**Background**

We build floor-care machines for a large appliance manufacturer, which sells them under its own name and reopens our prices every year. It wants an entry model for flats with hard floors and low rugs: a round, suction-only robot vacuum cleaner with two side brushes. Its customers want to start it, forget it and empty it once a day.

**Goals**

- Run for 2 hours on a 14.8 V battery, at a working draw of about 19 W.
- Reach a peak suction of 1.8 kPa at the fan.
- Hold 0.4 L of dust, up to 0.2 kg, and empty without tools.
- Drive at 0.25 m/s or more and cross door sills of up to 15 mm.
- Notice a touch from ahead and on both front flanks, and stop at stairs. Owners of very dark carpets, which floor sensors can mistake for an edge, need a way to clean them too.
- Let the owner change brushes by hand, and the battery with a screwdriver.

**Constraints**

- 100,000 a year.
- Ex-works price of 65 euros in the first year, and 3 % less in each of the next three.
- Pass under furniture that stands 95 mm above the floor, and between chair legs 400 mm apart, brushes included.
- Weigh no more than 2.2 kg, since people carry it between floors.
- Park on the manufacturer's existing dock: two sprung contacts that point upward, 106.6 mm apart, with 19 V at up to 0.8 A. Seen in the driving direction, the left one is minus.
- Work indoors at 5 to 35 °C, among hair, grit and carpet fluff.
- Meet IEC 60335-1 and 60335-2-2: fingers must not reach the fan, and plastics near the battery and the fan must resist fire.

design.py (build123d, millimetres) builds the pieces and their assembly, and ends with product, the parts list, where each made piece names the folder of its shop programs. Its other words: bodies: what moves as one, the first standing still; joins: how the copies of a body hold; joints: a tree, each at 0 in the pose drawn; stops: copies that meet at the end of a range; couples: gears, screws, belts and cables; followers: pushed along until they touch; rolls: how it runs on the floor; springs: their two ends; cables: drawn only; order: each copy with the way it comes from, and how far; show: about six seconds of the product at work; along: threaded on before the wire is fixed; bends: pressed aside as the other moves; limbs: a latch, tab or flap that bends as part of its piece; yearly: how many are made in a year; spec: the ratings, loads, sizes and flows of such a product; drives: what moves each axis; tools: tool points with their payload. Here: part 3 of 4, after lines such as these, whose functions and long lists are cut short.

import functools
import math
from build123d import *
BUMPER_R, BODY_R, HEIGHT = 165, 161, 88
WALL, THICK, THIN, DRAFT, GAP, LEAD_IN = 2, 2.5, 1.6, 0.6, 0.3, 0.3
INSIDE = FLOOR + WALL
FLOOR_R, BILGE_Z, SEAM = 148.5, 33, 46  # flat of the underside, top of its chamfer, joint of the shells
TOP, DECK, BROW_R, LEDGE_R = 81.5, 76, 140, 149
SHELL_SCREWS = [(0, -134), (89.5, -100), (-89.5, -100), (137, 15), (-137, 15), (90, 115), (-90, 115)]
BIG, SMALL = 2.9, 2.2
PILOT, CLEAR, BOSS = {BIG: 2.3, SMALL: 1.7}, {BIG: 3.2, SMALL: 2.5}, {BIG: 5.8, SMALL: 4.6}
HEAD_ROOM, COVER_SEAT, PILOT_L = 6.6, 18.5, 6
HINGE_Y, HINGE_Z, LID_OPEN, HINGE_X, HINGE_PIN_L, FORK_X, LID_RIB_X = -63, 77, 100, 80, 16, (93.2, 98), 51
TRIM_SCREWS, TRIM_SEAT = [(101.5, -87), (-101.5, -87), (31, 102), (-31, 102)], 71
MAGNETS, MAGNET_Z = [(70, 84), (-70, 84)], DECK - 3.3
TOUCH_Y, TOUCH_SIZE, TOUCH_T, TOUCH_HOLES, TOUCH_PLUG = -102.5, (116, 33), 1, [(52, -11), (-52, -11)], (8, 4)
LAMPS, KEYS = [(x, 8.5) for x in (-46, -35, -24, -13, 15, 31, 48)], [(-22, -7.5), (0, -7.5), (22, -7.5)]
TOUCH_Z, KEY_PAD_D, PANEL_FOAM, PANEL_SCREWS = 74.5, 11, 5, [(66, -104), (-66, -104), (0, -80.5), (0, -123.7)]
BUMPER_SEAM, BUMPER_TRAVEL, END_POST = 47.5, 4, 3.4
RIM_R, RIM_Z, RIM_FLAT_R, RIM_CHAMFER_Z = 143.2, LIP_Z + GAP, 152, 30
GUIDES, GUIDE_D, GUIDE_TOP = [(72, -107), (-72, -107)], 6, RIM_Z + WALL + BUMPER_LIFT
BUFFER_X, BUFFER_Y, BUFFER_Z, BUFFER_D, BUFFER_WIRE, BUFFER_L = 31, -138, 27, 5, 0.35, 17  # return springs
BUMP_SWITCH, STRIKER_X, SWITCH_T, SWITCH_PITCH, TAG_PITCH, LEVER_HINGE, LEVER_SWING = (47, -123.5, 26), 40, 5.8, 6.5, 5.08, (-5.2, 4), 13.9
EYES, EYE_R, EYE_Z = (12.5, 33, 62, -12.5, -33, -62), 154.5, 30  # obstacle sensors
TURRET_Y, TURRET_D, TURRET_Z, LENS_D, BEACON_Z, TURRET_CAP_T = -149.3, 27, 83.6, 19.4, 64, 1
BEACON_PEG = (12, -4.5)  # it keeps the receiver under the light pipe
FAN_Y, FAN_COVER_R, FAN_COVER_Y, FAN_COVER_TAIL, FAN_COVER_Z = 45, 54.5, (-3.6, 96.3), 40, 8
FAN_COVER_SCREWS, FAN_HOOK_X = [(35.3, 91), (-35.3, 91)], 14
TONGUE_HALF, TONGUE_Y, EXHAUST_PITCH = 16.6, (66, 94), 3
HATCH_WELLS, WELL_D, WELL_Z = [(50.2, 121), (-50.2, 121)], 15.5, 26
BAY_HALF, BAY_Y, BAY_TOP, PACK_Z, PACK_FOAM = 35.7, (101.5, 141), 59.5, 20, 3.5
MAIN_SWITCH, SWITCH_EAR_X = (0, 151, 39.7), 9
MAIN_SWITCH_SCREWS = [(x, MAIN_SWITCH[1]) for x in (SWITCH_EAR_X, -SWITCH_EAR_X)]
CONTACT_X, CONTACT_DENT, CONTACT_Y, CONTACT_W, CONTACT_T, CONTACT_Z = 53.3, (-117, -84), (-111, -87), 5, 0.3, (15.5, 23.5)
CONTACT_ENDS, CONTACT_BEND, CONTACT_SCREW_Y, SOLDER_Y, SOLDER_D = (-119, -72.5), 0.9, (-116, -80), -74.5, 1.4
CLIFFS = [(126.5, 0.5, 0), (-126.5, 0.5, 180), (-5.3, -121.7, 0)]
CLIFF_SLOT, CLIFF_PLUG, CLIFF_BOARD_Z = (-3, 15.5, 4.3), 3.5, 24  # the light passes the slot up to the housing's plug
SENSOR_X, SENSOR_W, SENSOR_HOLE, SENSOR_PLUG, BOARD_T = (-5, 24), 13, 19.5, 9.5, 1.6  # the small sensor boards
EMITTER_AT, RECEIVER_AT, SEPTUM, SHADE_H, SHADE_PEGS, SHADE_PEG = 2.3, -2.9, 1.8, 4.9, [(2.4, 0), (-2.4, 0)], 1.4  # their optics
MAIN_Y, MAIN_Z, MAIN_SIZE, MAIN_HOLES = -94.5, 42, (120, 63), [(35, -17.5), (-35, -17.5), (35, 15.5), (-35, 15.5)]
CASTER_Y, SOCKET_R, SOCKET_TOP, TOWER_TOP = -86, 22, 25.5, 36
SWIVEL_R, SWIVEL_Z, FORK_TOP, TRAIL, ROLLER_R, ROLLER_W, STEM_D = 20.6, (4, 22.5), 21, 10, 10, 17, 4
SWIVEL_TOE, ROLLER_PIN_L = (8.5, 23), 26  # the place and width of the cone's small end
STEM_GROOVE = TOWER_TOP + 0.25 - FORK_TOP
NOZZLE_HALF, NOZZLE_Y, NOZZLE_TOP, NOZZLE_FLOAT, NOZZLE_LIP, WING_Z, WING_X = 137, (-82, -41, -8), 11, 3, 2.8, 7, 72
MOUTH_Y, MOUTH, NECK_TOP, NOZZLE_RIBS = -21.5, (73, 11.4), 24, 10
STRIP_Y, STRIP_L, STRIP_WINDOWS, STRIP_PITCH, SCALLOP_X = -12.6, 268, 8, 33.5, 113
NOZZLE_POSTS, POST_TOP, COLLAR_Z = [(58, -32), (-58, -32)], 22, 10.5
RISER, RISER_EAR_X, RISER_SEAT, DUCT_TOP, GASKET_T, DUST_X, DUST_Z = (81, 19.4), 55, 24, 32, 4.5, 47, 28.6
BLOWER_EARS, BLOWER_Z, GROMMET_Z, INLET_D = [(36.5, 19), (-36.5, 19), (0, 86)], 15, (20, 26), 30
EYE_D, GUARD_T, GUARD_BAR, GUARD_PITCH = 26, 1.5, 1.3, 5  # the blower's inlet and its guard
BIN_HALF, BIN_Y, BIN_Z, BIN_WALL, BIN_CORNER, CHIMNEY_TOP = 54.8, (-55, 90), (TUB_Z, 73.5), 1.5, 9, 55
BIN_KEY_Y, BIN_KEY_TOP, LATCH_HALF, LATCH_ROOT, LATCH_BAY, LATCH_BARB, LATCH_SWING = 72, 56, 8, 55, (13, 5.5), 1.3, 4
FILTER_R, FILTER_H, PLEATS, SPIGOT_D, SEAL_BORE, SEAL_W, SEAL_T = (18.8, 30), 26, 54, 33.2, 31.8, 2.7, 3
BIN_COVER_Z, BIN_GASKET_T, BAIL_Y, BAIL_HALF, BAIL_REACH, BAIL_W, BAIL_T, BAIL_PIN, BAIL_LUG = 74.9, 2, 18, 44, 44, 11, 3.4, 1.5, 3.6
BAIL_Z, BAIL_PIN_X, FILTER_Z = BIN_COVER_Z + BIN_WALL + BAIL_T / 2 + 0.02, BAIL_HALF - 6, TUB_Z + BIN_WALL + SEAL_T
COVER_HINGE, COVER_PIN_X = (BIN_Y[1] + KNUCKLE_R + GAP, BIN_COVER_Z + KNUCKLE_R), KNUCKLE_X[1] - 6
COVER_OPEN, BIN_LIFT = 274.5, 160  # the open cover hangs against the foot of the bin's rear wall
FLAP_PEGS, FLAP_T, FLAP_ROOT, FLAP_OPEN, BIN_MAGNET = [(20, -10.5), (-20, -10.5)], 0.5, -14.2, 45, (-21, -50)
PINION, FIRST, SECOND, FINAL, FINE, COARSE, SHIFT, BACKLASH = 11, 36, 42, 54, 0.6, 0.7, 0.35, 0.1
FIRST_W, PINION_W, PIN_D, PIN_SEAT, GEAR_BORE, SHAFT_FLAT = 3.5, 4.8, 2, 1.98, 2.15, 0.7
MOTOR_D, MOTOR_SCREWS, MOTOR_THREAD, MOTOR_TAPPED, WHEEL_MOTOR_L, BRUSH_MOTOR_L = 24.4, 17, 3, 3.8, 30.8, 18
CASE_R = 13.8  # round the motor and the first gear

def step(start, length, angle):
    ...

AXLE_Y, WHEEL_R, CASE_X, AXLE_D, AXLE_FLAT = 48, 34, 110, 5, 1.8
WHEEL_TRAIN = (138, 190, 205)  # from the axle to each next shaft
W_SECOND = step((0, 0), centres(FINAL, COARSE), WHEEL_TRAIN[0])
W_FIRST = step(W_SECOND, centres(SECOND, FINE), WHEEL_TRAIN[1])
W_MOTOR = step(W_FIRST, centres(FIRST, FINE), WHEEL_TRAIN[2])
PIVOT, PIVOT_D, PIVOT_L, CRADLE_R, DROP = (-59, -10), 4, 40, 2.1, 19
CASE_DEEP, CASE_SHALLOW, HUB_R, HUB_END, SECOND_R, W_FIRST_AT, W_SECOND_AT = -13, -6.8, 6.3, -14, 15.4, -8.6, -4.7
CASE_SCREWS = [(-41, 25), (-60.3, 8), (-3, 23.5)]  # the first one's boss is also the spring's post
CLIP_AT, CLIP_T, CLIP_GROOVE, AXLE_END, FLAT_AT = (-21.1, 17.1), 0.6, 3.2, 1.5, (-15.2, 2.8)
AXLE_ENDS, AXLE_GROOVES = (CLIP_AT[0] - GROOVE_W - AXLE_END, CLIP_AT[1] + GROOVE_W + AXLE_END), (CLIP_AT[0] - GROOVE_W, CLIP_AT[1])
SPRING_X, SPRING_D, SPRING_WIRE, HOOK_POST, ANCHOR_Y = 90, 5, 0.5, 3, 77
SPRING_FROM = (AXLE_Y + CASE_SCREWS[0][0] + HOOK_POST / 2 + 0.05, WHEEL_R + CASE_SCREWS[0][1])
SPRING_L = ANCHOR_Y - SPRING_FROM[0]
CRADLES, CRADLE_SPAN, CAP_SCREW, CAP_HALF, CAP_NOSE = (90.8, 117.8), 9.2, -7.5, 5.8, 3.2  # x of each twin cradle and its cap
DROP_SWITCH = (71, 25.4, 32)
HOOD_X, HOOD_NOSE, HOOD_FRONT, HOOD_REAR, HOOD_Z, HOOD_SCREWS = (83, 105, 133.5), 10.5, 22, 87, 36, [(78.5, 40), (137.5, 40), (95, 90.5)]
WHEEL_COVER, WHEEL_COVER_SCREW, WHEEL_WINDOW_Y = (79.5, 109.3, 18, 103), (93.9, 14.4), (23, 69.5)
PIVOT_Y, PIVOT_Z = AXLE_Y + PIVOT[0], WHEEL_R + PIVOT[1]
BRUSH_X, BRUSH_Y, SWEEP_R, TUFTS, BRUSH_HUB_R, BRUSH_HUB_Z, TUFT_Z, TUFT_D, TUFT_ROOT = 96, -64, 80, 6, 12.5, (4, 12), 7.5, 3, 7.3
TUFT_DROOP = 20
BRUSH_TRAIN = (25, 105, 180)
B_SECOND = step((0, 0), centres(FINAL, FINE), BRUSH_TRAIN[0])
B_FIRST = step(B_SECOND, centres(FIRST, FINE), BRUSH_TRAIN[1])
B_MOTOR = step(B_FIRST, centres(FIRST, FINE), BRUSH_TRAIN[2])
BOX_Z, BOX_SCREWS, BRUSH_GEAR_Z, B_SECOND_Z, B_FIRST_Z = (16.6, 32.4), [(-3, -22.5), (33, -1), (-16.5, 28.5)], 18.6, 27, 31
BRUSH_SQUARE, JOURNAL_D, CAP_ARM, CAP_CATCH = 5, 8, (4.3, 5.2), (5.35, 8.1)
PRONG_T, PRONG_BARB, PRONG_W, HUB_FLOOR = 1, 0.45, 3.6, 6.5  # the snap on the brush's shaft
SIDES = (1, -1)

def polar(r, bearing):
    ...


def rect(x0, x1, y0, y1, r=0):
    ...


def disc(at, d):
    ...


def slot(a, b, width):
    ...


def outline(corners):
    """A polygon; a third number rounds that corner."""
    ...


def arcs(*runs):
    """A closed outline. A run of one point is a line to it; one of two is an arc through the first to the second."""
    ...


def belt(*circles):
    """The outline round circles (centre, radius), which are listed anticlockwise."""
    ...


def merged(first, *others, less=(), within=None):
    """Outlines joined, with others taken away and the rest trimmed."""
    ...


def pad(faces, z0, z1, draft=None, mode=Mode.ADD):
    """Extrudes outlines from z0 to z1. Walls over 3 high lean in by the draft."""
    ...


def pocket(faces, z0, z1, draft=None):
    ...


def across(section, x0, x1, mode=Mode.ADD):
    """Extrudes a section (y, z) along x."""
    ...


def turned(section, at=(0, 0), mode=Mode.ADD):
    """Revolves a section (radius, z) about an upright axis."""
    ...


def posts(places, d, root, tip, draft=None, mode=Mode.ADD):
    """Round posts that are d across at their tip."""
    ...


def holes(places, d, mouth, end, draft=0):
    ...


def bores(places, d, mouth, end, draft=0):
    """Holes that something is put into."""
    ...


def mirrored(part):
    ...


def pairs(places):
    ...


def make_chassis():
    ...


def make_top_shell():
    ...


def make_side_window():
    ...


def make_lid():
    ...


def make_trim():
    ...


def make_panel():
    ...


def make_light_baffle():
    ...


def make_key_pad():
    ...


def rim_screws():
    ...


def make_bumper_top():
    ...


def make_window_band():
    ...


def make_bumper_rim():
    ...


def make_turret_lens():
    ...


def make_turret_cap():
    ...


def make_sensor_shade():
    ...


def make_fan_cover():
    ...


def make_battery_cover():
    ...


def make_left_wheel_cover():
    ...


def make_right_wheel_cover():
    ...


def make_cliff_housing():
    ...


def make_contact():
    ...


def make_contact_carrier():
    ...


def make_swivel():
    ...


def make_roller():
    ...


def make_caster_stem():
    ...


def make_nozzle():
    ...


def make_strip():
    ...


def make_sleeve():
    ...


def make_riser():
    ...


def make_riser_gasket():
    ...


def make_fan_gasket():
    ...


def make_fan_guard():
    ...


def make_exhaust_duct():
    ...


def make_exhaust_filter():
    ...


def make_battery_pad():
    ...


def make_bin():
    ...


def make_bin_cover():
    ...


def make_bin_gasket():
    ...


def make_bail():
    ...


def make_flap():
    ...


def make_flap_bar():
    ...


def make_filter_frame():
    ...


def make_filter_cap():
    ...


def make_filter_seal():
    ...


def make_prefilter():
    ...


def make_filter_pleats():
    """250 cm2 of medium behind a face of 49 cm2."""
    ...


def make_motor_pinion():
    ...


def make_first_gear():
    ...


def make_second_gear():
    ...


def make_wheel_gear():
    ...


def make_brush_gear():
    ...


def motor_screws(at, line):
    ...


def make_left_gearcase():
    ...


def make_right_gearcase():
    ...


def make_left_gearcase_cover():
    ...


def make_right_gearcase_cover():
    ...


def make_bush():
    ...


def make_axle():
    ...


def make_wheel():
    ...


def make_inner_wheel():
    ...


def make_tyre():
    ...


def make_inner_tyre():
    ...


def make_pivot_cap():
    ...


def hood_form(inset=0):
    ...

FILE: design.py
@functools.cache
def make_left_wheel_housing():
    stop_y = AXLE_Y + W_SECOND[0]
    with BuildPart() as hood:
        add(hood_form())
        pad([slot(at, step(at, 4, towards), 7) for at, towards in zip(HOOD_SCREWS, (0, 180, -90))], HOOD_Z, HOOD_Z + WALL)
        add(hood_form(1.5), mode=Mode.SUBTRACT)
        pad(rect(CASE_X + CASE_SHALLOW, CASE_X + CASE_SHALLOW + 3, stop_y - 2, stop_y + 2), 66.5, WHEEL_R + W_SECOND[1] + SECOND_R - 0.03)  # the arm's upper stop
        pocket(rect(HOOD_X[2] - 2.5, HOOD_X[2] + 1, HOOD_NOSE - 1, SHELL_SCREWS[3][1] + 4.3), HOOD_Z, SEAM + 0.4)  # a screw well of the chassis fills this corner
        holes(HOOD_SCREWS, CLEAR[BIG], HOOD_Z, HOOD_Z + WALL)
    return hood.part


def make_right_wheel_housing():
    return mirrored(make_left_wheel_housing())


def coil(d, wire, length):
    with BuildPart() as spring:
        turned(rect(d / 2 - wire, d / 2, 0, length))
    return spring.part


def make_suspension_spring():
    return coil(SPRING_D, SPRING_WIRE, SPRING_L)


def make_bumper_spring():
    return coil(BUFFER_D, BUFFER_WIRE, BUFFER_L)


# ---- Side brushes
def box_plan(inset=0):
    return belt(((0, 0), 18.9 - inset), (B_SECOND, CASE_R - inset), (B_FIRST, CASE_R - inset), (B_MOTOR, CASE_R - inset))


def box_flange():
    return merged(box_plan(), *(slot(at, step(at, 6, math.degrees(math.atan2(10 - at[1], 6 - at[0]))), 7) for at in BOX_SCREWS))


@functools.cache
def make_right_brush_case():
    (low, high), floor = BOX_Z, BOX_Z[0] + THIN
    with BuildPart() as case:
        pad(box_flange(), high, high - THIN)
        pad(box_plan(), high - THIN, low)
        posts([(0, 0)], JOURNAL_D + 3.6, low, BRUSH_HUB_Z[1] + 1)
        pocket(box_plan(1.5), high, floor)
        posts([(0, 0)], JOURNAL_D + 3.6, floor, BRUSH_GEAR_Z - 0.1)
        bores([(0, 0)], JOURNAL_D + 0.15, BRUSH_GEAR_Z - 0.1, BRUSH_HUB_Z[1])
        for at, z in ((B_FIRST, B_FIRST_Z), (B_SECOND, B_SECOND_Z)):
            thrust = z - FIRST_W - PINION_W - 0.2
            posts([at], 4.6, floor, thrust)
            bores([at], PIN_SEAT, thrust, low)
        posts([B_MOTOR], 2.4, floor, B_FIRST_Z - 4.8)  # it keeps the motor's pinion on its shaft
        holes(BOX_SCREWS, CLEAR[BIG], high, high - THIN)
    return case.part


def make_left_brush_case():
    return mirrored(make_right_brush_case())


@functools.cache
def make_right_brush_case_lid():
    low, high = BOX_Z[1], BOX_Z[1] + WALL
    with BuildPart() as lid:
        pad(box_flange(), low, high)
        posts([(0, 0)], 7.2, low, BRUSH_GEAR_Z + 4.2)
        bores([(0, 0)], 4, BRUSH_GEAR_Z + 4.2, low, DRAFT)
        for at, z in ((B_FIRST, B_FIRST_Z), (B_SECOND, B_SECOND_Z)):
            posts([at], 4.4, low, z + 0.2)
            bores([at], PIN_D + 0.05, z + 0.2, high - 1)
        bores([B_MOTOR], 6.5, high, low)
        holes(motor_screws(B_MOTOR, BRUSH_TRAIN[2]), MOTOR_THREAD + 0.2, low, high)
        holes(BOX_SCREWS, CLEAR[BIG], low, high)
    return lid.part


def make_left_brush_case_lid():
    return mirrored(make_right_brush_case_lid())


@functools.cache
def brush_hub_blank():
    (low, high), r, half = BRUSH_HUB_Z, BRUSH_HUB_R, BRUSH_SQUARE / 2 + 0.08
    square = lambda grow: rect(-half - grow, half + grow, -half - grow, half + grow, 0.5 + grow)
    with BuildPart() as hub:
        turned([(5.5, low), (8.6, low), (9.2, low + 1), (r - 0.6, low + 1), (r - 0.1, low + 1.5), (r, high), (r - THIN, high), (r - THIN - 0.1, low + 2.6), (7.2, low + 2.6), (7, high - 3.9),
                (4.9, high - 3.9), (4.8, high), (0, high), (0, HUB_FLOOR), (5.5, HUB_FLOOR)])
        pad([Rot(0, 0, 360 * k / TUFTS) * rect(6, r - 1, -2.4, 2.4) for k in range(TUFTS)], low + 2.6, high - 0.1)
        pocket(square(0), high, HUB_FLOOR)
        pocket(square(LEAD_IN), high, high - 2 * LEAD_IN, 30)
        pocket([rect(-1.2, 1.2, side * (CAP_ARM[0] - 0.55), side * CAP_CATCH[0]) for side in SIDES], HUB_FLOOR, high)  # windows for the cap's arms
    return hub.part


def tuft_seat():
    """The floor of a tuft's hole, with z along the hole: outward and down."""
    return Plane((TUFT_ROOT, 0, TUFT_Z + (BRUSH_HUB_R - TUFT_ROOT) * math.tan(math.radians(TUFT_DROOP))), (0, 1, 0), Vector(1, 0, 0).rotate(Axis.Y, TUFT_DROOP))


def make_brush_hub():
    with BuildPart() as hub:
        add(brush_hub_blank())
        extrude([Rot(0, 0, 360 * k / TUFTS) * (tuft_seat() * disc((0, 0), TUFT_D)) for k in range(TUFTS)], BRUSH_HUB_R, mode=Mode.SUBTRACT)
    return hub.part


def make_brush_cap():
    (inner, outer), barb, catch = CAP_ARM, CAP_CATCH[0] + 0.4, CAP_CATCH[1] - BRUSH_HUB_Z[0] + 0.02
    with BuildPart() as cap:
        turned(arcs([(5.4, 2.45)], [(5.4, 0)], [(3.4, -1.5), (0.8, -2.2)], [(0, -2.2)], [(0, -1)], [(0.8, -1)], [(2.7, -0.5), (4.4, 0.5)], [(4.4, 2.45)]))
        # Two snap arms hold it for good
        pocket([rect(-1.8, 1.8, side * 3, side * 6) for side in SIDES], 0.5, 2.5)
        pocket([rect(-1.8, 1.8, side * outer, side * 6) for side in SIDES], -1, 1)
        for side in SIDES:
            across(outline([(side * y, z) for y, z in [(inner, 0.2), (outer, 0.2), (outer, catch), (barb, catch), (barb, catch + 0.3), (outer, catch + 1.8), (inner, catch + 1.8)]]), -0.95, 0.95)
    return cap.part

def make_tuft():
    """A straight bundle of bristles that is aimed at the floor, as the floor bends it and fans it out."""
    r0, strands, slope = BRUSH_HUB_R + 0.8, 5, math.tan(math.radians(TUFT_DROOP))
    z0 = TUFT_Z - 0.8 * slope
    knee = r0 + (z0 - 2) / slope
    tip = lambda k, side: (SWEEP_R - abs(k) * 0.4, 1.85 * k + side * 0.65)
    fan = [(r0, -1.3), *(p for k in range(-(strands // 2), strands // 2 + 1) for p in (tip(k, -1), tip(k, 1), (42, (k + 0.5) * 1.1))), (r0, 1.3)]
    del fan[-2]
    with BuildPart() as tuft:
        extrude(Plane.XZ * outline([(r0, z0 - 1.4), (knee, 0.6), (SWEEP_R, 0), (SWEEP_R, 1.4), (knee + 3, 2.3), (r0, z0 + 1.4)]), 6, both=True)
        pad(outline(fan), 0, 10, 0, Mode.INTERSECT)
        extrude(tuft_seat() * disc((0, 0), TUFT_D + 0.06), r0 - TUFT_ROOT + 1.2)
    return tuft.part


def felt_plan():
    return merged(disc((0, 0), 14.4), less=[disc((0, 0), JOURNAL_D + 0.2)])


def make_felt_washer():
    with BuildPart() as washer:
        pad(felt_plan(), 0, 1)
    return washer.part


# ---- Circuit boards
def board(plan, thickness, places, d):
    with BuildPart() as laminate:
        pad(plan, 0, thickness)
        holes(places, d, 0, thickness)
    return laminate.part


def make_main_board():
    return board(rect(-MAIN_SIZE[0] / 2, MAIN_SIZE[0] / 2, -MAIN_SIZE[1] / 2, MAIN_SIZE[1] / 2, 3), BOARD_T, MAIN_HOLES, CLEAR[BIG])


def make_touch_board():
    return board(rect(-TOUCH_SIZE[0] / 2, TOUCH_SIZE[0] / 2, -TOUCH_SIZE[1] / 2, TOUCH_SIZE[1] / 2, 3), TOUCH_T, TOUCH_HOLES, CLEAR[SMALL])


def small_board(pegs):
    with BuildPart() as laminate:
        add(board(rect(*SENSOR_X, -SENSOR_W / 2, SENSOR_W / 2, 1), BOARD_T, [(SENSOR_HOLE, 0)], CLEAR[SMALL]))
        holes(pegs, SHADE_PEG + 0.1, 0, BOARD_T)
    return laminate.part


def make_sensor_board():
    return small_board(SHADE_PEGS)


def make_cliff_board():
    with BuildPart() as laminate:  # with the sensor that times the light's return from the floor
        add(board(rect(*SENSOR_X, -SENSOR_W / 2, SENSOR_W / 2, 1), BOARD_T, [(SENSOR_HOLE, 0)], CLEAR[SMALL]))
        pad(rect(-1.4, 1.4, -2.4, 2.4), BOARD_T, BOARD_T + 1)
    return laminate.part


def make_beacon_board():
    return small_board([BEACON_PEG])


# ---- Bought units
def motor_can(length):
    with BuildPart() as can:
        turned([(0, 1.5), (3.2, 1.5), (3.2, 0), (MOTOR_D / 2 - 0.6, 0), (MOTOR_D / 2, -0.6), (MOTOR_D / 2, -length), (3.2, -length), (3.2, -length - 1.5), (0, -length - 1.5)])
        holes([(0, 0)], PIN_D + 0.05, 2, -length - 2)
        turned(rect(0, 8, -length + 3, -4.5), mode=Mode.SUBTRACT)
        holes(motor_screws((0, 0), 90), MOTOR_THREAD, 0, -MOTOR_TAPPED)
        pad([rect(x - 0.2, x + 0.2, -1, 1) for x in (-9, 9)], -length, -length - 2.5)
    return can.part


def armature(length, shaft):
    with BuildPart() as rotor:
        turned([(0, shaft), (1, shaft), (1, -5), (7.6, -5), (7.6, -length + 7), (2.5, -length + 7), (2.5, -length + 3.5), (1, -length + 3.5), (1, -length - 1.4), (0, -length - 1.4)])
        pocket(rect(SHAFT_FLAT, PIN_D, -PIN_D, PIN_D), shaft, shaft - 4.5, 0)
    return rotor.part


def make_wheel_motor():
    with BuildPart() as motor:
        add(motor_can(WHEEL_MOTOR_L))
        pad(merged(disc((0, 0), MOTOR_D - 1), less=[disc((0, 0), 4)]), -WHEEL_MOTOR_L - 1.5, -WHEEL_MOTOR_L - 2.5)  # encoder board
        pad([rect(-2, 2, -10.5, -7.5), rect(-5.5, 5.5, 7, 10.5)], -WHEEL_MOTOR_L - 2.5, -WHEEL_MOTOR_L - 5.5)  # its sensor and socket
    return motor.part


def make_wheel_motor_rotor():
    with BuildPart() as rotor:
        add(armature(WHEEL_MOTOR_L, 8.5))
        posts([(0, 0)], PIN_D, -WHEEL_MOTOR_L, -WHEEL_MOTOR_L - 3)
        posts([(0, 0)], 13, -WHEEL_MOTOR_L - 3, -WHEEL_MOTOR_L - 5.5)  # encoder wheel
    return rotor.part


def make_brush_motor():
    return motor_can(BRUSH_MOTOR_L)


def make_brush_motor_rotor():
    return armature(BRUSH_MOTOR_L, 7.8)


def volute(inset=0):
    spiral = lambda angle: step((0, 0), 31.5 + 8.5 * (angle - 45) / 315 - inset, angle)
    mouth = 22 + 2 * inset
    return arcs([spiral(45)] if not inset else [spiral(45 - 2 * inset)], [spiral(100), spiral(150)], [spiral(200), spiral(255)], [spiral(310), spiral(360)], [(40 - inset, mouth + 4)], [(spiral(45)[0] + 1.5 * inset, mouth + 4)])


def make_blower():
    top, ear = DUCT_TOP - BLOWER_Z, sum(GROMMET_Z) / 2 - BLOWER_Z
    ears = [(x, y - FAN_Y) for x, y in BLOWER_EARS]
    with BuildPart() as blower:
        pad(volute(), 0, top, 0)
        pad([slot(at, (at[0] * 0.75, at[1] * 0.75), 10.4) for at in ears], ear - 1, ear + 1)
        posts([(0, 0)], 36, 0, -4.3, 10)
        pocket(volute(1.2), 1.2, top - 1.2, 0)
        holes([(0, 0)], EYE_D, top, top - 2)
        holes([(0, 0)], 26, 1.2, -2.8)
        posts([(0, 0)], 20, -2.8, 3.5, 0)  # stator round the bearing tube
        holes([(0, 0)], 3.05, 3.5, -2.8)
        holes(ears, 7.6, ear - 1, ear + 1)
    return blower.part


def make_impeller():
    top, blades = DUCT_TOP - BLOWER_Z - 1.8, 9
    blade = arcs([(14, 0)], [step((0, 0), 21, -26), step((0, 0), 28, -44)], [step((0, 0), 28, -40.5)], [step((0, 0), 21, -22), step((0, 0), 14, 6)])
    with BuildPart() as impeller:
        turned([(0, -2.6), (1.5, -2.6), (1.5, 4), (10.4, 4), (10.4, -1.5), (12, -1.5), (12, 4), (28.3, 4), (28.3, 5), (12, 5), (3, 8), (0, 8)])
        pad([Rot(0, 0, 360 * k / blades) * blade for k in range(blades)], 5, top - 1, 0)
        turned(rect(13, 28.3, top - 1, top))
    return impeller.part


def make_grommet():
    high = GROMMET_Z[1] - GROMMET_Z[0]
    with BuildPart() as grommet:
        turned([(2.7, 0), (5, 0), (5, 2), (3.8, 2), (3.8, high - 2), (5, high - 2), (5, high), (2.7, high)])
    return grommet.part


def make_battery():
    """Four 18650 cells, 18.4 x 65, in a sleeve, with the protection board at one end."""
    cell = 18.4
    with BuildPart() as pack:
        across(merged(*(disc((y, z), cell + 0.4) for y in (-cell / 2, cell / 2) for z in (cell / 2 + 0.2, 1.5 * cell + 0.2)), rect(-cell + 0.8, cell - 0.8, cell / 2, 1.5 * cell), rect(-cell / 2, cell / 2, 1, 2 * cell - 0.6)), -35, 31)
        across(rect(-15, 15, 3, 2 * cell - 3, 3), 31, 35)
    return pack.part


def make_microswitch():
    with BuildPart() as switch:
        pad(rect(-6.4, 6.4, -1.5, 5), 0, SWITCH_T, 0)
        pad([rect(x - 0.45, x + 0.45, -5, -1.5) for x in (-TAG_PITCH, 0, TAG_PITCH)], 2.7, 3.1)  # common, normally open, normally closed
        pocket([merged(disc(LEVER_HINGE, 1.3), rect(-5.46, -4.6, 4, 5)), rect(-2.6, -0.5, 3.2, 5)], 0.85, SWITCH_T - 0.85, 0)
        holes([(-SWITCH_PITCH / 2, 0), (SWITCH_PITCH / 2, 0)], 2.3, 0, SWITCH_T)
    return switch.part


def make_switch_lever():
    with BuildPart() as lever:  # with its plunger; it trips after 1.5 at the tip, and has 3 in all
        pad(merged(disc(LEVER_HINGE, 1.2), outline([(-5.45, 4), (-5.15, 4), (-5.15, 5.45), (7, 8), (7, 8.3), (-5.45, 5.7)])), 0.9, SWITCH_T - 0.9, 0)
        pad(outline([(-2.2, 4.6), (-1, 4.6), (-1, 6.4), (-2.2, 6.2)]), 1.5, SWITCH_T - 1.5)
    return lever.part


def make_dust_diode():
    with BuildPart() as diode:  # emitter and receiver have the same 3 mm case
        turned(arcs([(0, -1)], [(1.9, -1)], [(1.9, 0)], [(1.5, 0)], [(1.5, 2.8)], [step((0, 2.8), 1.5, 45), (0, 4.3)]))
    return diode.part


def make_main_switch():
    with BuildPart() as switch:
        pad(rect(-6, 6, -5, 5), 0, 8, 0)
        pad(rect(-12, 12, -3, 3, 2), 0, 1.2)
        pad([rect(x - 0.2, x + 0.2, -3, -1) for x in (-1, 1)], 8, 11)
        holes(pairs([(SWITCH_EAR_X, 0)]), CLEAR[SMALL], 0, 1.2)
        revolve(Pos(0, 0, 4) * arcs([(0, 5)], [(2, 5)], [(2, 11)], [(1.4, 12.4), (0, 13)]), Axis((0, 0, 4), (0, 1, 0)))
    return switch.part


# ---- Standard parts
def screw(d, length, head_d, head_h, point=0.8, flange=0):
    """A pan head with a cross recess."""
    with BuildPart() as part:
        rim = [(flange / 2, 0), (flange / 2, 0.7), (head_d / 2, 0.7)] if flange else [(head_d / 2, 0)]
        turned([(0, -length), (d * (0.1 if point > 0.5 else 0.38), -length), (d / 2, -length + point * d), (d / 2, 0), *rim, (head_d / 2, 0.55 * head_h), (0.33 * head_d, head_h), (0, head_h)])
        pocket(merged(rect(-0.27 * head_d, 0.27 * head_d, -0.07 * head_d, 0.07 * head_d), rect(-0.07 * head_d, 0.07 * head_d, -0.27 * head_d, 0.27 * head_d)), head_h, 0.4 * head_h)
    return part.part


def make_screw():
    return screw(BIG, 9.5, 5.5, 2.4)


def make_flange_screw():
    return screw(BIG, 6, 5.5, 2.4, 0.3, flange=9)


def make_small_screw():
    return screw(SMALL, 6.5, 4.2, 1.8)


def make_long_small_screw():
    return screw(SMALL, 9.5, 4.2, 1.8)


def make_switch_screw():
    return screw(SMALL, 13, 4.2, 1.8)


def make_motor_screw():
    return screw(MOTOR_THREAD, 5, 5.6, 2.4, 0.12)


def dowel(d, length):
    with BuildPart() as pin:
        posts([(0, 0)], d, 0, length, 0)
        chamfer(pin.edges().filter_by(GeomType.CIRCLE), d / 10)
    return pin.part


def make_e_clip():
    with BuildPart() as clip:
        pad(merged(disc((0, 0), 7), less=[disc((0, 0), CLIP_GROOVE), outline([(0, -1.3), (4, -1.6), (4, 1.6), (0, 1.3)])]), 0, CLIP_T)
    return clip.part


def make_thrust_washer():
    with BuildPart() as washer:
        turned(rect(2.15, 4.5, 0, 0.8))
    return washer.part


def make_magnet():
    with BuildPart() as magnet:
        posts([(0, 0)], 6, 0, 3)
        chamfer(magnet.edges().filter_by(GeomType.CIRCLE), 0.15)
    return magnet.part


# ---- Places
def at(place, z, turn=0, flip=False):
    return Location((place[0], place[1], z), (180 * flip, 0, -turn if flip else turn))


def on_arm(side, place, w, angle=0, flip=False):
    """A place on a wheel drive, with z along the axle and outward."""
    return Plane((side * (CASE_X + w), AXLE_Y + place[0], WHEEL_R + place[1]), (0, *step((0, 0), 1, angle)), (-side if flip else side, 0, 0)).location


def on_brush(side, place, z, angle=0, flip=False):
    return at((side * (BRUSH_X - place[0]), BRUSH_Y + place[1]), z, 90 + side * (90 - angle), flip)


def eye_place(bearing):
    return Plane((*polar(EYE_R, bearing), EYE_Z + SENSOR_X[1]), (0, 0, -1), (*polar(1, bearing), 0)).location


def in_mesh(angle, lines, wheels):
    """The angle of each pinion shaft of a train, from the angle of its last wheel."""
    angles = []
    for line, teeth in zip(lines, wheels):
        angle = line + 180 + ((line - angle) * teeth + 180) / PINION
        angles.append(angle)
    return angles


BRUSH_ANGLE = 153
WHEEL_ANGLES, BRUSH_ANGLES = in_mesh(0, WHEEL_TRAIN, (FINAL, SECOND, FIRST)), in_mesh(BRUSH_ANGLE, BRUSH_TRAIN, (FINAL, FIRST, FIRST))
AXLE = (0, 0)
FILTER_PLACE = at((0, FAN_Y), FILTER_Z)
SWITCH_PLACES = [at(BUMP_SWITCH, BUMP_SWITCH[2], 180), at((-BUMP_SWITCH[0], BUMP_SWITCH[1]), BUMP_SWITCH[2] + SWITCH_T, flip=True),
                 at(DROP_SWITCH, DROP_SWITCH[2] + SWITCH_T, flip=True), at((-DROP_SWITCH[0], DROP_SWITCH[1]), DROP_SWITCH[2], 180)]
SENSOR_PLACES = [*(at(place, CLIFF_BOARD_Z + BOARD_T, place[2], True) for place in CLIFFS), *map(eye_place, EYES)]
DUST_PLACES = [Plane((side * DUST_X, MOUTH_Y, DUST_Z), z_dir=(-side, 0, 0)).location for side in SIDES]
BEACON_PLACE = at((0, TURRET_Y), BEACON_Z - BOARD_T)
BRUSH_FRAMES = [at((side * BRUSH_X, BRUSH_Y), 0, 90 + side * (90 - BRUSH_ANGLE)) for side in SIDES]

if __name__ == "__main__":
    first_gear, second_gear, motor_pinion, wheel_gear, brush_gear = make_first_gear(), make_second_gear(), make_motor_pinion(), make_wheel_gear(), make_brush_gear()
    wheel, tyre, inner_wheel, inner_tyre, axle, bush, pivot_cap = make_wheel(), make_tyre(), make_inner_wheel(), make_inner_tyre(), make_axle(), make_bush(), make_pivot_cap()
    wheel_motor, wheel_rotor, brush_motor, brush_rotor = make_wheel_motor(), make_wheel_motor_rotor(), make_brush_motor(), make_brush_motor_rotor()
    brush_hub, brush_cap, tuft, felt_washer = make_brush_hub(), make_brush_cap(), make_tuft(), make_felt_washer()
    cliff_housing, cliff_board, sensor_board, contact = make_cliff_housing(), make_cliff_board(), make_sensor_board(), make_contact()
    suspension_spring, bumper_spring, microswitch, switch_lever = make_suspension_spring(), make_bumper_spring(), make_microswitch(), make_switch_lever()
    big_screw, flange_screw, small_screw = make_screw(), make_flange_screw(), make_small_screw()
    long_small_screw, switch_screw, motor_screw = make_long_small_screw(), make_switch_screw(), make_motor_screw()
    contact_carrier, key_pad, sensor_shade, dust_diode = make_contact_carrier(), make_key_pad(), make_sensor_shade(), make_dust_diode()
    e_clip, magnet, grommet, handle_pin = make_e_clip(), make_magnet(), make_grommet(), dowel(BAIL_PIN, 10)
    first_pin, second_pin, brush_pin, pivot_pin, hinge_pin = dowel(PIN_D, 14), dowel(PIN_D, 18), dowel(PIN_D, 16), dowel(PIVOT_D, PIVOT_L), dowel(PIN_D, HINGE_PIN_L)
    assembly = Compound(children=[
        Location() * make_chassis(),  # Chassis-1
        Location() * make_top_shell(),  # Top shell-1
        Location() * make_side_window(),  # Side window-1
        Location() * make_lid(),  # Lid-1
        Location() * make_trim(),  # Trim-1
        Location() * make_panel(),  # Control panel-1
        at((0, TOUCH_Y), TOUCH_Z) * make_touch_board(),  # Touch board-1
        at((0, TOUCH_Y), TOUCH_Z + TOUCH_T) * make_light_baffle(),  # Light baffle-1
        *[at((x, TOUCH_Y + y), TOUCH_Z + TOUCH_T) * key_pad for x, y in KEYS],  # Key pad
        *[Plane((side * HINGE_X, HINGE_Y, HINGE_Z), z_dir=(side, 0, 0)).location * hinge_pin for side in SIDES],  # Hinge pin
        *[at(place, z) * magnet for z, places in ((MAGNET_Z, MAGNETS), (DECK, MAGNETS), (BIN_Z[0], [BIN_MAGNET])) for place in places],  # Magnet
        Location() * make_bumper_top(),  # Bumper top-1
        Location() * make_window_band(),  # Window band-1
        Location() * make_bumper_rim(),  # Bumper rim-1
        at((0, TURRET_Y), TURRET_Z) * make_turret_lens(),  # Turret lens-1
        at((0, TURRET_Y), HEIGHT - TURRET_CAP_T) * make_turret_cap(),  # Turret cap-1
        BEACON_PLACE * make_beacon_board(),  # Beacon board-1
        *[Plane((side * BUFFER_X, BUFFER_Y, BUFFER_Z), z_dir=(0, 1, 0)).location * bumper_spring for side in SIDES],  # Bumper spring
        *[place * microswitch for place in SWITCH_PLACES],  # Microswitch
        *[place * switch_lever for place in SWITCH_PLACES],  # Switch lever
        *[place * cliff_board for place in SENSOR_PLACES[:3]],  # Cliff board
        *[place * sensor_board for place in SENSOR_PLACES[3:]],  # Sensor board
        *[eye_place(bearing) * Pos(0, 0, BOARD_T) * sensor_shade for bearing in EYES],  # Sensor shade
        DUST_PLACES[0] * dust_diode,  # Dust receiver-1
        DUST_PLACES[1] * dust_diode,  # Dust emitter-1
        *[at(place, INSIDE, place[2]) * cliff_housing for place in CLIFFS],  # Cliff housing
        *[at((side * CONTACT_X, 0), 0) * contact for side in SIDES],  # Charging contact
        *[at((side * CONTACT_X, 0), 0) * contact_carrier for side in SIDES],  # Contact carrier
        at((0, MAIN_Y), MAIN_Z) * make_main_board(),  # Main board-1
        at(MAIN_SWITCH, MAIN_SWITCH[2]) * make_main_switch(),  # Main switch-1
        at((0, sum(BAY_Y) / 2), PACK_Z) * make_battery(),  # Battery-1
        at((0, sum(BAY_Y) / 2), BAY_TOP - PACK_FOAM) * make_battery_pad(),  # Battery pad-1
        Location() * make_battery_cover(),  # Battery cover-1
        Location() * make_fan_cover(),  # Fan cover-1
        at((0, sum(TONGUE_Y) / 2), FAN_COVER_Z + WALL) * make_exhaust_filter(),  # Exhaust filter-1
        Location() * make_exhaust_duct(),  # Exhaust duct-1
        at((0, FAN_Y), BLOWER_Z) * make_blower(),  # Blower-1
        at((0, FAN_Y), BLOWER_Z) * make_impeller(),  # Impeller-1
        *[at(place, GROMMET_Z[0]) * grommet for place in BLOWER_EARS],  # Grommet
        at((0, FAN_Y), DUCT_TOP) * make_fan_guard(),  # Fan guard-1
        at((0, FAN_Y), DUCT_TOP) * make_fan_gasket(),  # Fan gasket-1
        Location() * make_nozzle(),  # Nozzle-1
        at((0, STRIP_Y), 0) * make_strip(),  # Nozzle strip-1
        Location() * make_sleeve(),  # Nozzle sleeve-1
        Location() * make_riser(),  # Riser-1
        at((0, MOUTH_Y), DUCT_TOP) * make_riser_gasket(),  # Riser gasket-1
        Location() * make_bin(),  # Bin-1
        Location() * make_bin_cover(),  # Bin cover-1
        at((0, 0), BIN_COVER_Z - BIN_GASKET_T) * make_bin_gasket(),  # Bin gasket-1
        at((0, BAIL_Y), BAIL_Z) * make_bail(),  # Bin handle-1
        *[Plane((side * BAIL_PIN_X, BAIL_Y, BAIL_Z), z_dir=(side, 0, 0)).location * handle_pin for side in SIDES],  # Handle pin
        *[Plane((side * COVER_PIN_X, *COVER_HINGE), z_dir=(side, 0, 0)).location * handle_pin for side in SIDES],  # Cover pin
        Location() * make_flap(),  # Inlet flap-1
        at((0, 0), CHIMNEY_TOP + FLAP_T) * make_flap_bar(),  # Flap bar-1
        FILTER_PLACE * make_filter_frame(),  # Filter frame-1
        FILTER_PLACE * Pos(0, 0, -SEAL_T) * make_filter_seal(),  # Filter seal-1
        FILTER_PLACE * Pos(0, 0, BIN_WALL) * make_prefilter(),  # Prefilter-1
        FILTER_PLACE * Pos(0, 0, BIN_WALL) * make_filter_pleats(),  # Filter pleats-1
        FILTER_PLACE * Pos(0, 0, BIN_WALL + FILTER_H) * make_filter_cap(),  # Filter cap-1
        at((0, CASTER_Y), 0) * make_swivel(),  # Caster swivel-1
        at((0, CASTER_Y), FORK_TOP) * make_caster_stem(),  # Caster stem-1
        at((0, CASTER_Y), SOCKET_TOP - 0.8) * make_thrust_washer(),  # Thrust washer-1
        Location((0, CASTER_Y + TRAIL, ROLLER_R), (0, 90, 0)) * make_roller(),  # Caster roller-1
        Location((-ROLLER_PIN_L / 2, CASTER_Y + TRAIL, ROLLER_R), (0, 90, 0)) * dowel(PIN_D, ROLLER_PIN_L),  # Roller pin-1
        on_arm(1, AXLE, 0) * make_left_gearcase(),  # Left gearcase-1
        on_arm(-1, AXLE, 0, 180) * make_right_gearcase(),  # Right gearcase-1
        on_arm(1, AXLE, 0) * make_left_gearcase_cover(),  # Left gearcase cover-1
        on_arm(-1, AXLE, 0, 180) * make_right_gearcase_cover(),  # Right gearcase cover-1
        *[on_arm(side, W_MOTOR, CASE_DEEP, WHEEL_TRAIN[2] + 90 * side) * wheel_motor for side in SIDES],  # Wheel motor
        *[on_arm(side, W_MOTOR, CASE_DEEP, WHEEL_ANGLES[2]) * wheel_rotor for side in SIDES],  # Wheel motor rotor
        *[place * motor_pinion for place in [*(on_arm(side, W_MOTOR, -9, WHEEL_ANGLES[2]) for side in SIDES), *(on_brush(side, B_MOTOR, B_FIRST_Z - 4.2, BRUSH_ANGLES[2]) for side in SIDES)]],  # Motor pinion
        *[on_arm(side, W_FIRST, W_FIRST_AT, WHEEL_ANGLES[1]) * first_gear for side in SIDES],  # First gear
        *[on_brush(side, B_FIRST, B_FIRST_Z, BRUSH_ANGLES[1], True) * first_gear for side in SIDES],  # First gear
        *[on_brush(side, B_SECOND, B_SECOND_Z, BRUSH_ANGLES[0], True) * first_gear for side in SIDES],  # First gear
        *[on_arm(side, W_SECOND, W_SECOND_AT, WHEEL_ANGLES[0]) * second_gear for side in SIDES],  # Second gear
        *[on_arm(side, AXLE, FLAT_AT[1]) * wheel_gear for side in SIDES],  # Axle gear
        *[on_arm(side, W_FIRST, CASE_DEEP) * first_pin for side in SIDES],  # First gear pin
        *[on_arm(side, W_SECOND, CASE_SHALLOW - 2) * second_pin for side in SIDES],  # Second gear pin
        *[on_arm(side, AXLE, w, flip=w > 0) * bush for side in SIDES for w in (HUB_END - 1, THIN + 1)],  # Axle bush
        *[on_arm(side, AXLE, 0) * axle for side in SIDES],  # Axle
        *[on_arm(side, AXLE, 0) * wheel for side in SIDES],  # Wheel
        *[on_arm(side, AXLE, 0) * tyre for side in SIDES],  # Tyre
        *[on_arm(side, AXLE, 0) * inner_wheel for side in SIDES],  # Inner wheel
        *[on_arm(side, AXLE, 0) * inner_tyre for side in SIDES],  # Inner tyre
        *[place * e_clip for place in [*(on_arm(side, AXLE, w + 0.05) for side in SIDES for w in AXLE_GROOVES), at((0, CASTER_Y), FORK_TOP + STEM_GROOVE + 0.05)]],  # E-clip
        *[on_arm(side, PIVOT, (CASE_DEEP + THIN - PIVOT_L) / 2) * pivot_pin for side in SIDES],  # Pivot pin
        *[at((side * x, PIVOT_Y + CAP_SCREW), PIVOT_Z + CRADLE_R) * pivot_cap for side in SIDES for x in CRADLES],  # Pivot cap
        *[Plane((side * SPRING_X, *SPRING_FROM), z_dir=(0, 1, 0)).location * suspension_spring for side in SIDES],  # Suspension spring
        Location() * make_left_wheel_housing(),  # Left wheel housing-1
        Location() * make_right_wheel_housing(),  # Right wheel housing-1
        Location() * make_left_wheel_cover(),  # Left wheel cover-1
        Location() * make_right_wheel_cover(),  # Right wheel cover-1
        at((BRUSH_X, BRUSH_Y), 0) * make_left_brush_case(),  # Left brush case-1
        at((-BRUSH_X, BRUSH_Y), 0) * make_right_brush_case(),  # Right brush case-1
        at((BRUSH_X, BRUSH_Y), 0) * make_left_brush_case_lid(),  # Left brush case lid-1
        at((-BRUSH_X, BRUSH_Y), 0) * make_right_brush_case_lid(),  # Right brush case lid-1
        *[on_brush(side, B_MOTOR, BOX_Z[1] + WALL, BRUSH_TRAIN[2] + 90, True) * brush_motor for side in SIDES],  # Brush motor
        *[on_brush(side, B_MOTOR, BOX_Z[1] + WALL, BRUSH_ANGLES[2], True) * brush_rotor for side in SIDES],  # Brush motor rotor
        *[on_brush(side, place, BOX_Z[0]) * brush_pin for side in SIDES for place in (B_FIRST, B_SECOND)],  # Brush gear pin
        *[frame * Pos(0, 0, BRUSH_GEAR_Z) * brush_gear for frame in BRUSH_FRAMES],  # Brush gear
        *[frame * Pos(0, 0, BRUSH_HUB_Z[1]) * felt_washer for frame in BRUSH_FRAMES],  # Felt washer
        *[frame * brush_hub for frame in BRUSH_FRAMES],  # Brush hub
        *[frame * Pos(0, 0, BRUSH_HUB_Z[0]) * brush_cap for frame in BRUSH_FRAMES],  # Brush cap
        *[frame * Rot(0, 0, 360 * k / TUFTS) * tuft for frame in BRUSH_FRAMES for k in range(TUFTS)],  # Tuft
        *[at(place, SEAM - WALL, flip=True) * big_screw for place in SHELL_SCREWS + rim_screws()],  # Shell screw
        *[at(place, z, flip=True) * big_screw for z, places in ((WELL_Z - WALL, HATCH_WELLS), (COVER_SEAT - 1.8, FAN_COVER_SCREWS)) for place in places],  # Cover screw
        *[at(place, COVER_SEAT - 1.8, flip=True) * small_screw for place in pairs([WHEEL_COVER_SCREW])],  # Wheel cover screw
        *[at((x, MAIN_Y + y), MAIN_Z + BOARD_T) * big_screw for x, y in MAIN_HOLES],  # Board screw
        *[at(place, HOOD_Z + WALL) * big_screw for place in pairs(HOOD_SCREWS)],  # Housing screw
        *[at((side * x, PIVOT_Y + CAP_SCREW), PIVOT_Z + CRADLE_R + THICK) * big_screw for side in SIDES for x in CRADLES],  # Cap screw
        *[on_brush(side, place, BOX_Z[1] + WALL) * big_screw for side in SIDES for place in BOX_SCREWS],  # Brush case screw
        *[at(place, RISER_SEAT + 1.8) * big_screw for place in pairs([(RISER_EAR_X, MOUTH_Y)])],  # Riser screw
        *[at(place, z) * flange_screw for z, places in ((POST_TOP, NOZZLE_POSTS), (GUIDE_TOP, GUIDES), (GROMMET_Z[1], BLOWER_EARS)) for place in places],  # Flange screw
        *[on_arm(side, place, THIN) * small_screw for side in SIDES for place in CASE_SCREWS],  # Gearcase screw
        *[at(place, TRIM_SEAT - WALL, flip=True) * small_screw for place in TRIM_SCREWS],  # Trim screw
        *[at(place, TRIM_SEAT - WALL, flip=True) * small_screw for place in PANEL_SCREWS],  # Panel screw
        *[at((x, TOUCH_Y + y), TOUCH_Z + TOUCH_T) * small_screw for x, y in TOUCH_HOLES],  # Touch board screw
        at((SENSOR_HOLE, TURRET_Y), BEACON_Z - BOARD_T, flip=True) * small_screw,  # Beacon screw-1
        *[at(place, MAIN_SWITCH[2] + 1.2) * small_screw for place in MAIN_SWITCH_SCREWS],  # Main switch screw
        *[at(step(place, SENSOR_HOLE, place[2]), CLIFF_BOARD_Z + BOARD_T) * long_small_screw for place in CLIFFS],  # Cliff screw
        *[at((side * x + dx * SWITCH_PITCH / 2, y), z + SWITCH_T) * switch_screw for x, y, z in (BUMP_SWITCH, DROP_SWITCH) for side in SIDES for dx in SIDES],  # Switch screw
        *[at(place, CONTACT_Z[1] + CONTACT_T + THIN) * small_screw for place in pairs([(CONTACT_X, y) for y in CONTACT_SCREW_Y])],  # Contact screw
        *[on_arm(side, place, CASE_DEEP + 1.8) * motor_screw for side in SIDES for place in motor_screws(W_MOTOR, WHEEL_TRAIN[2])],  # Motor screw
        *[on_brush(side, place, BOX_Z[1], flip=True) * motor_screw for side in SIDES for place in motor_screws(B_MOTOR, BRUSH_TRAIN[2])],  # Motor screw
    ])


# ---- The product
def made(name, material, finish, **more):
    return name, {"folder": name.lower().replace(" ", "_"), "material": material, "finish": finish, **more}


def bought(name, what, **more):
    return name, {"bought": what, **more}


def copies(name, *numbers):
    return [f"{name}-{k}" for k in numbers]


def put(names, way=None, travel=None, **more):
    return {"put": names if isinstance(names, list) else [names], **({"from": way, "travel": travel} if way else {}), **more}


def group(name, *steps):
    return {"group": name, "steps": list(steps)}


def hinge(name, on, place, axis, moves=None, **more):
    return {"name": name, "type": "hinge", "on": on, "moves": moves or name, "at": list(place), "axis": axis, **more}


def slide(name, on, place, axis, span, **more):
    return {"name": name, "type": "slide", "on": on, "moves": name, "at": list(place), "axis": axis, "range": span, **more}


UP, DOWN, ACROSS, AHEAD, BACK = [0, 0, 1], [0, 0, -1], [1, 0, 0], [0, -1, 0], [0, 1, 0]
BLACK, GLOSS, GREY, BLUE, NATURAL = "#1d1d1f plastic", "#0b0a10 plastic", "#58585a plastic", "#0a78c2 plastic", "#eeeadd plastic"
ACETAL, NYLON, FILLED = "acetal (POM)", "PA6", "PA6-GF30"
MOTOR_THREADS = [{"male": False, "d": MOTOR_THREAD, "pitch": 0.5, "from": [x, 0, 0], "to": [x, 0, -MOTOR_TAPPED]} for x, _ in (step((0, 0), MOTOR_SCREWS / 2, a) for a in (0, 180))]
WHEEL_MOTOR, BRUSH_MOTOR = "brushed DC motor 370, 12 V 2 W, 4900 rpm, with 20-pulse encoder", "brushed DC motor 320, 12 V 0.6 W, 7400 rpm"
BLOWER, MICROSWITCH = "brushless DC motor with centrifugal fan, 14.4 V 16 W, 16000 rpm, 1.8 kPa, PWM input and speed output", "lever microswitch 12.8 x 6.5 x 5.8, 30 V 0.1 A"
PIECES = dict([
    made("Chassis", "PC-ABS V0", GREY), made("Top shell", "ABS V0", BLACK), made("Side window", "ABS", GLOSS), made("Lid", "ABS", "#d49a7c paint"), made("Trim", "ABS", "copper"),
    made("Control panel", "PC", GLOSS), made("Touch board", "FR4", "green"), made("Light baffle", "foam", "black foam"), made("Key pad", "foam", "grey foam"),
    made("Bumper top", "PC-ABS", BLACK), made("Window band", "PC", GLOSS), made("Bumper rim", "PC-ABS", BLACK), made("Turret lens", "PC", GLOSS), made("Turret cap", "PC", "#26242a plastic"),

    made("Beacon board", "FR4", "green"), made("Sensor board", "FR4", "green"), made("Sensor shade", "ABS", BLACK), made("Main board", "FR4", "green"), made("Bumper spring", "spring steel", "steel"),
    made("Cliff housing", "ABS", GREY), made("Charging contact", "phosphor bronze", "nickel"), made("Contact carrier", "ABS V0", BLACK),
    made("Battery pad", "foam HF-1", "black foam"), made("Battery cover", "ABS V0", GREY), made("Fan cover", "ABS V0", BLACK), made("Exhaust filter", "foam HF-1", "black foam"), made("Exhaust duct", "ABS V0", BLACK),
    made("Fan gasket", "foam HF-1", "black foam"), made("Riser gasket", "foam", "black foam"), made("Bin gasket", "foam", "black foam"), made("Filter seal", "foam", "black foam"),
    made("Nozzle", "ABS", BLUE), made("Nozzle strip", "TPE", "#0b3a78 plastic"), made("Nozzle sleeve", "TPE", BLACK), made("Riser", "PC", "clear"),
    made("Bin", "ABS", "clear"), made("Bin cover", "ABS", BLACK), made("Bin handle", FILLED, BLACK), made("Inlet flap", "silicone", BLUE),
    made("Flap bar", "ABS", BLACK), made("Filter frame", "ABS", BLACK), made("Filter cap", "ABS", BLACK), made("Prefilter", "fabric", "white fabric"), made("Fan guard", "ABS V0", BLACK),
    made("Caster swivel", ACETAL, "#3c3c3e plastic"), made("Caster roller", NYLON, BLACK), made("Caster stem", "cold-heading steel C10C", "zinc steel"),
    *(made(f"{side} {name}", material, finish) for side in ("Left", "Right") for name, material, finish in [
        ("gearcase", FILLED, BLACK), ("gearcase cover", FILLED, BLACK), ("wheel housing", "ABS", BLACK), ("wheel cover", "ABS", GREY), ("brush case", FILLED, BLACK), ("brush case lid", FILLED, BLACK)]),
    made("Motor pinion", NYLON, NATURAL), made("First gear", ACETAL, NATURAL), made("Second gear", NYLON, NATURAL), made("Axle gear", ACETAL, NATURAL), made("Brush gear", NYLON, NATURAL),
    made("Axle bush", "sintered bronze", "bronze"), made("Axle", "stainless steel 303", "stainless steel"), made("Pivot cap", ACETAL, BLACK), made("Suspension spring", "spring steel", "steel"),
    made("Wheel", ACETAL, BLACK), made("Tyre", "TPU", "black rubber"), made("Inner wheel", ACETAL, BLACK), made("Inner tyre", "TPU", "black rubber"),
    made("Brush hub", ACETAL, BLACK), made("Brush cap", ACETAL, BLACK), made("Felt washer", "felt", "grey felt"),
    bought("Tuft", "tuft of nylon bristles 0.15 x 75, folded over a barbed staple", material="PA6", finish=BLUE, grams=0.3, flexible=True),
    bought("Filter pleats", "pleated nonwoven filter ring 60 x 38 x 26", material="felt", finish="white felt", grams=4),
    bought("Cliff board", "infrared time-of-flight distance sensor, 0 to 100 mm, I2C, on a board 29 x 13 x 1.6 with socket", material="FR4", finish="green", grams=1.2),
    bought("Dust emitter", "infrared LED 3 mm, 1.3 V 20 mA", material="PC", finish="clear", grams=0.15), bought("Dust receiver", "phototransistor 3 mm, 30 V", material="PC", finish=GLOSS, grams=0.15),
    bought("Wheel motor", WHEEL_MOTOR, material="steel", finish="zinc steel", grams=38, threads=MOTOR_THREADS), bought("Wheel motor rotor", WHEEL_MOTOR, material="steel", finish="steel", grams=17),
    bought("Brush motor", BRUSH_MOTOR, material="steel", finish="zinc steel", grams=20, threads=MOTOR_THREADS), bought("Brush motor rotor", BRUSH_MOTOR, material="steel", finish="steel", grams=8),
    bought("Blower", BLOWER, material="PBT-GF30", finish="white plastic", grams=70), bought("Impeller", BLOWER, material="PBT-GF30", finish=BLACK, grams=30),
    bought("Grommet", "rubber grommet 5.4 x 10 x 6", material="rubber", finish="black rubber", grams=0.4),
    bought("Battery", "lithium-ion battery pack 14.8 V 3.4 Ah, four 18650 cells with protection board, thermistor and keyed socket", material="PVC", finish="#1e5fbf plastic", grams=200),
    bought("Microswitch", MICROSWITCH, material="PBT-GF30", finish=BLACK, grams=0.6), bought("Switch lever", MICROSWITCH, material="stainless spring steel 301", finish="stainless steel", grams=0.1),
    bought("Main switch", "latching push switch 30 V 3 A", material="PA6", finish=BLACK, grams=3),
    *(bought(f"{name} pin", f"knurled pin {size}", material="steel", finish="zinc steel", grams=grams)
      for name, size, grams in [("Handle", "1.5 x 10", 0.14), ("Cover", "1.5 x 10", 0.14), ("Hinge", "2 x 16", 0.4), ("Roller", "2 x 26", 0.64), ("Pivot", "4 x 40", 3.9)]),
    bought("First gear pin", "ISO2338 2x14"), bought("Brush gear pin", "ISO2338 2x16"), bought("Second gear pin", "ISO2338 2x18"),
    bought("E-clip", "DIN6799 3.2"), bought("Thrust washer", "NYLON M4"), bought("Magnet", "MAGNET 6x3"),
    *(bought(f"{name} screw", "TAPPING 2.9x9.5", finish="blackened steel") for name in ("Shell", "Cover", "Board", "Housing", "Cap", "Brush case", "Riser")),
    *(bought(f"{name} screw", "TAPPING 2.2x6.5") for name in ("Gearcase", "Trim", "Panel", "Touch board", "Beacon", "Main switch", "Contact")),
    bought("Wheel cover screw", "TAPPING 2.2x6.5", finish="blackened steel"),
    bought("Cliff screw", "TAPPING 2.2x9.5"), bought("Switch screw", "TAPPING 2.2x13"),
    bought("Motor screw", "ISO7045 M3x5"),  # each has a locking patch on its thread
    bought("Flange screw", "washer-head thread-forming screw 2.9 x 6", material="steel", finish="zinc steel", grams=0.9, threads=[{"male": True, "d": BIG, "pitch": -1.3, "from": [0, 0, 0], "to": [0, 0, -6]}]),
])

BODIES = {
    "frame": ["Chassis-1"],
    "bumper": ["Bumper top-1", "Window band-1", "Bumper rim-1", "Turret lens-1", "Turret cap-1", "Beacon board-1", "Beacon screw-1", *copies("Sensor board", *range(1, 7)),
               *copies("Sensor shade", *range(1, 7)), *copies("Shell screw", *range(8, 14))],
    "lid": ["Lid-1", *copies("Hinge pin", 1, 2), *copies("Magnet", 3, 4)],
    "bin": ["Bin-1", "Inlet flap-1", "Flap bar-1", "Filter frame-1", "Filter seal-1", "Prefilter-1", "Filter pleats-1", "Filter cap-1", "Magnet-5"],
    "cover": ["Bin cover-1", "Bin gasket-1", *copies("Cover pin", 1, 2)],
    "handle": ["Bin handle-1", *copies("Handle pin", 1, 2)],
    "nozzle": ["Nozzle-1", "Nozzle strip-1", *copies("Flange screw", 1, 2)],
    "fan": ["Impeller-1"],
    "caster": ["Caster swivel-1", "Caster stem-1", "Thrust washer-1", "Roller pin-1", "E-clip-5"],
    "roller": ["Caster roller-1"],
}
JOINTS = [
    slide("bumper", "frame", (*GUIDES[0], RIM_Z), BACK, [0, BUMPER_TRAVEL]),  # a blow on one side also yaws it 1.6 degrees in its slots
    hinge("lid", "frame", (0, HINGE_Y, HINGE_Z), ACROSS, range=[0, LID_OPEN]),
    slide("bin", "frame", (0, BAIL_Y, BIN_Z[0]), UP, [0, BIN_LIFT], comes_out=True, lifts_off=True, after={"lid": LID_OPEN}),
    hinge("cover", "bin", (0, *COVER_HINGE), [-1, 0, 0], range=[0, COVER_OPEN], after={"lid": LID_OPEN, "bin": BIN_LIFT, "latch": LATCH_SWING}, holds_by=["Bin-1", "Bin cover-1"]),
    hinge("handle", "cover", (0, BAIL_Y, BAIL_Z), [-1, 0, 0], range=[0, 180], after={"lid": LID_OPEN}),
    slide("nozzle", "frame", (*NOZZLE_POSTS[0], INSIDE), UP, [0, NOZZLE_FLOAT]),
    hinge("fan", "frame", (0, FAN_Y, BLOWER_Z), UP),
    hinge("caster", "frame", (0, CASTER_Y, SOCKET_TOP), UP),
    hinge("roller", "caster", (0, CASTER_Y + TRAIL, ROLLER_R), ACROSS),
]
STOPS = [{"joint": joint, "at": value, "between": between} for joint, value, between in [
    ("bumper", 0, ["Bumper rim-1", "Chassis-1"]), ("bumper", BUMPER_TRAVEL, ["Bumper rim-1", "Chassis-1"]), ("lid", 0, ["Lid-1", "Top shell-1"]), ("lid", LID_OPEN, ["Lid-1", "Top shell-1"]),
    ("handle", 0, ["Bin handle-1", "Bin cover-1"]), ("handle", 180, ["Bin handle-1", "Bin cover-1"]), ("bin", 0, ["Bin-1", "Top shell-1"]),
    ("cover", 0, ["Bin cover-1", "Bin-1"]), ("cover", COVER_OPEN, ["Bin cover-1", "Bin-1"]), ("nozzle", 0, ["Flange screw-1", "Chassis-1"]), ("nozzle", NOZZLE_FLOAT, ["Nozzle-1", "Chassis-1"])]]
DRIVES = [{"joint": "fan", "by": ["Blower-1", "Impeller-1"], "rated": 0.007, "peak": 0.012, "speed": 96000}]
JOINS = [
    ["Side window-1", "Chassis-1", "glue"], *([foam, "Touch board-1", "glue"] for foam in ("Light baffle-1", *copies("Key pad", 1, 2, 3))),
    *([f"Magnet-{k}", holder, "glue"] for k, holder in enumerate(["Top shell-1", "Top shell-1", "Lid-1", "Lid-1", "Bin-1"], 1)),
    *([pin, "Lid-1", "press"] for pin in copies("Hinge pin", 1, 2)), ["Turret lens-1", "Bumper top-1", "glue"], ["Turret cap-1", "Turret lens-1", "glue"],
    ["Battery pad-1", "Chassis-1", "glue"], ["Exhaust filter-1", "Fan cover-1", "glue"], ["Exhaust duct-1", "Chassis-1", "glue"], ["Riser gasket-1", "Riser-1", "glue"],
    ["Fan guard-1", "Blower-1", "glue"], ["Fan gasket-1", "Blower-1", "glue"], ["Dust emitter-1", "Riser-1", "glue"], ["Dust receiver-1", "Riser-1", "glue"],
    *([f"Sensor shade-{k}", f"Sensor board-{k}", "glue"] for k in range(1, 7)),
    ["Nozzle strip-1", "Nozzle-1", "glue"], ["Bin gasket-1", "Bin cover-1", "glue"], ["Inlet flap-1", "Bin-1", "press"], ["Flap bar-1", "Bin-1", "glue"],
    *([pin, "Bin handle-1", "press"] for pin in copies("Handle pin", 1, 2)), *([pin, "Bin cover-1", "press"] for pin in copies("Cover pin", 1, 2)), ["Filter seal-1", "Bin-1", "press"],
    *([part, "Filter frame-1", "glue"] for part in ("Prefilter-1", "Filter pleats-1", "Filter seal-1", "Filter cap-1")), ["Caster stem-1", "Caster swivel-1", "press"], ["Roller pin-1", "Caster swivel-1", "press"],
    *([part, "Filter cap-1", "glue"] for part in ("Prefilter-1", "Filter pleats-1")),  # potted at both ends, so that no air passes beside them
]
COUPLES, FOLLOWERS, SPRINGS, BENDS, MODULES = [], [], [], [], []

# Each switch's own spring holds its lever out against the bumper's striker or the dropping motor
for k, (place, striker) in enumerate(zip(SWITCH_PLACES, ("Bumper rim-1", "Bumper rim-1", "Wheel motor-1", "Wheel motor-2")), 1):
    name, lever = f"lever {k}", f"Switch lever-{k}"
    BODIES[name] = [lever]
    JOINTS.append(hinge(name, "frame", (place * Pos(*LEVER_HINGE, SWITCH_T / 2)).position, [0, 0, -round(place.z_axis.direction.Z)], range=[0, LEVER_SWING]))
    STOPS += [{"joint": name, "at": angle, "between": [lever, f"Microswitch-{k}"]} for angle in (0, LEVER_SWING)]
    FOLLOWERS.append({"joint": name, "between": [lever, striker], "toward": -1})
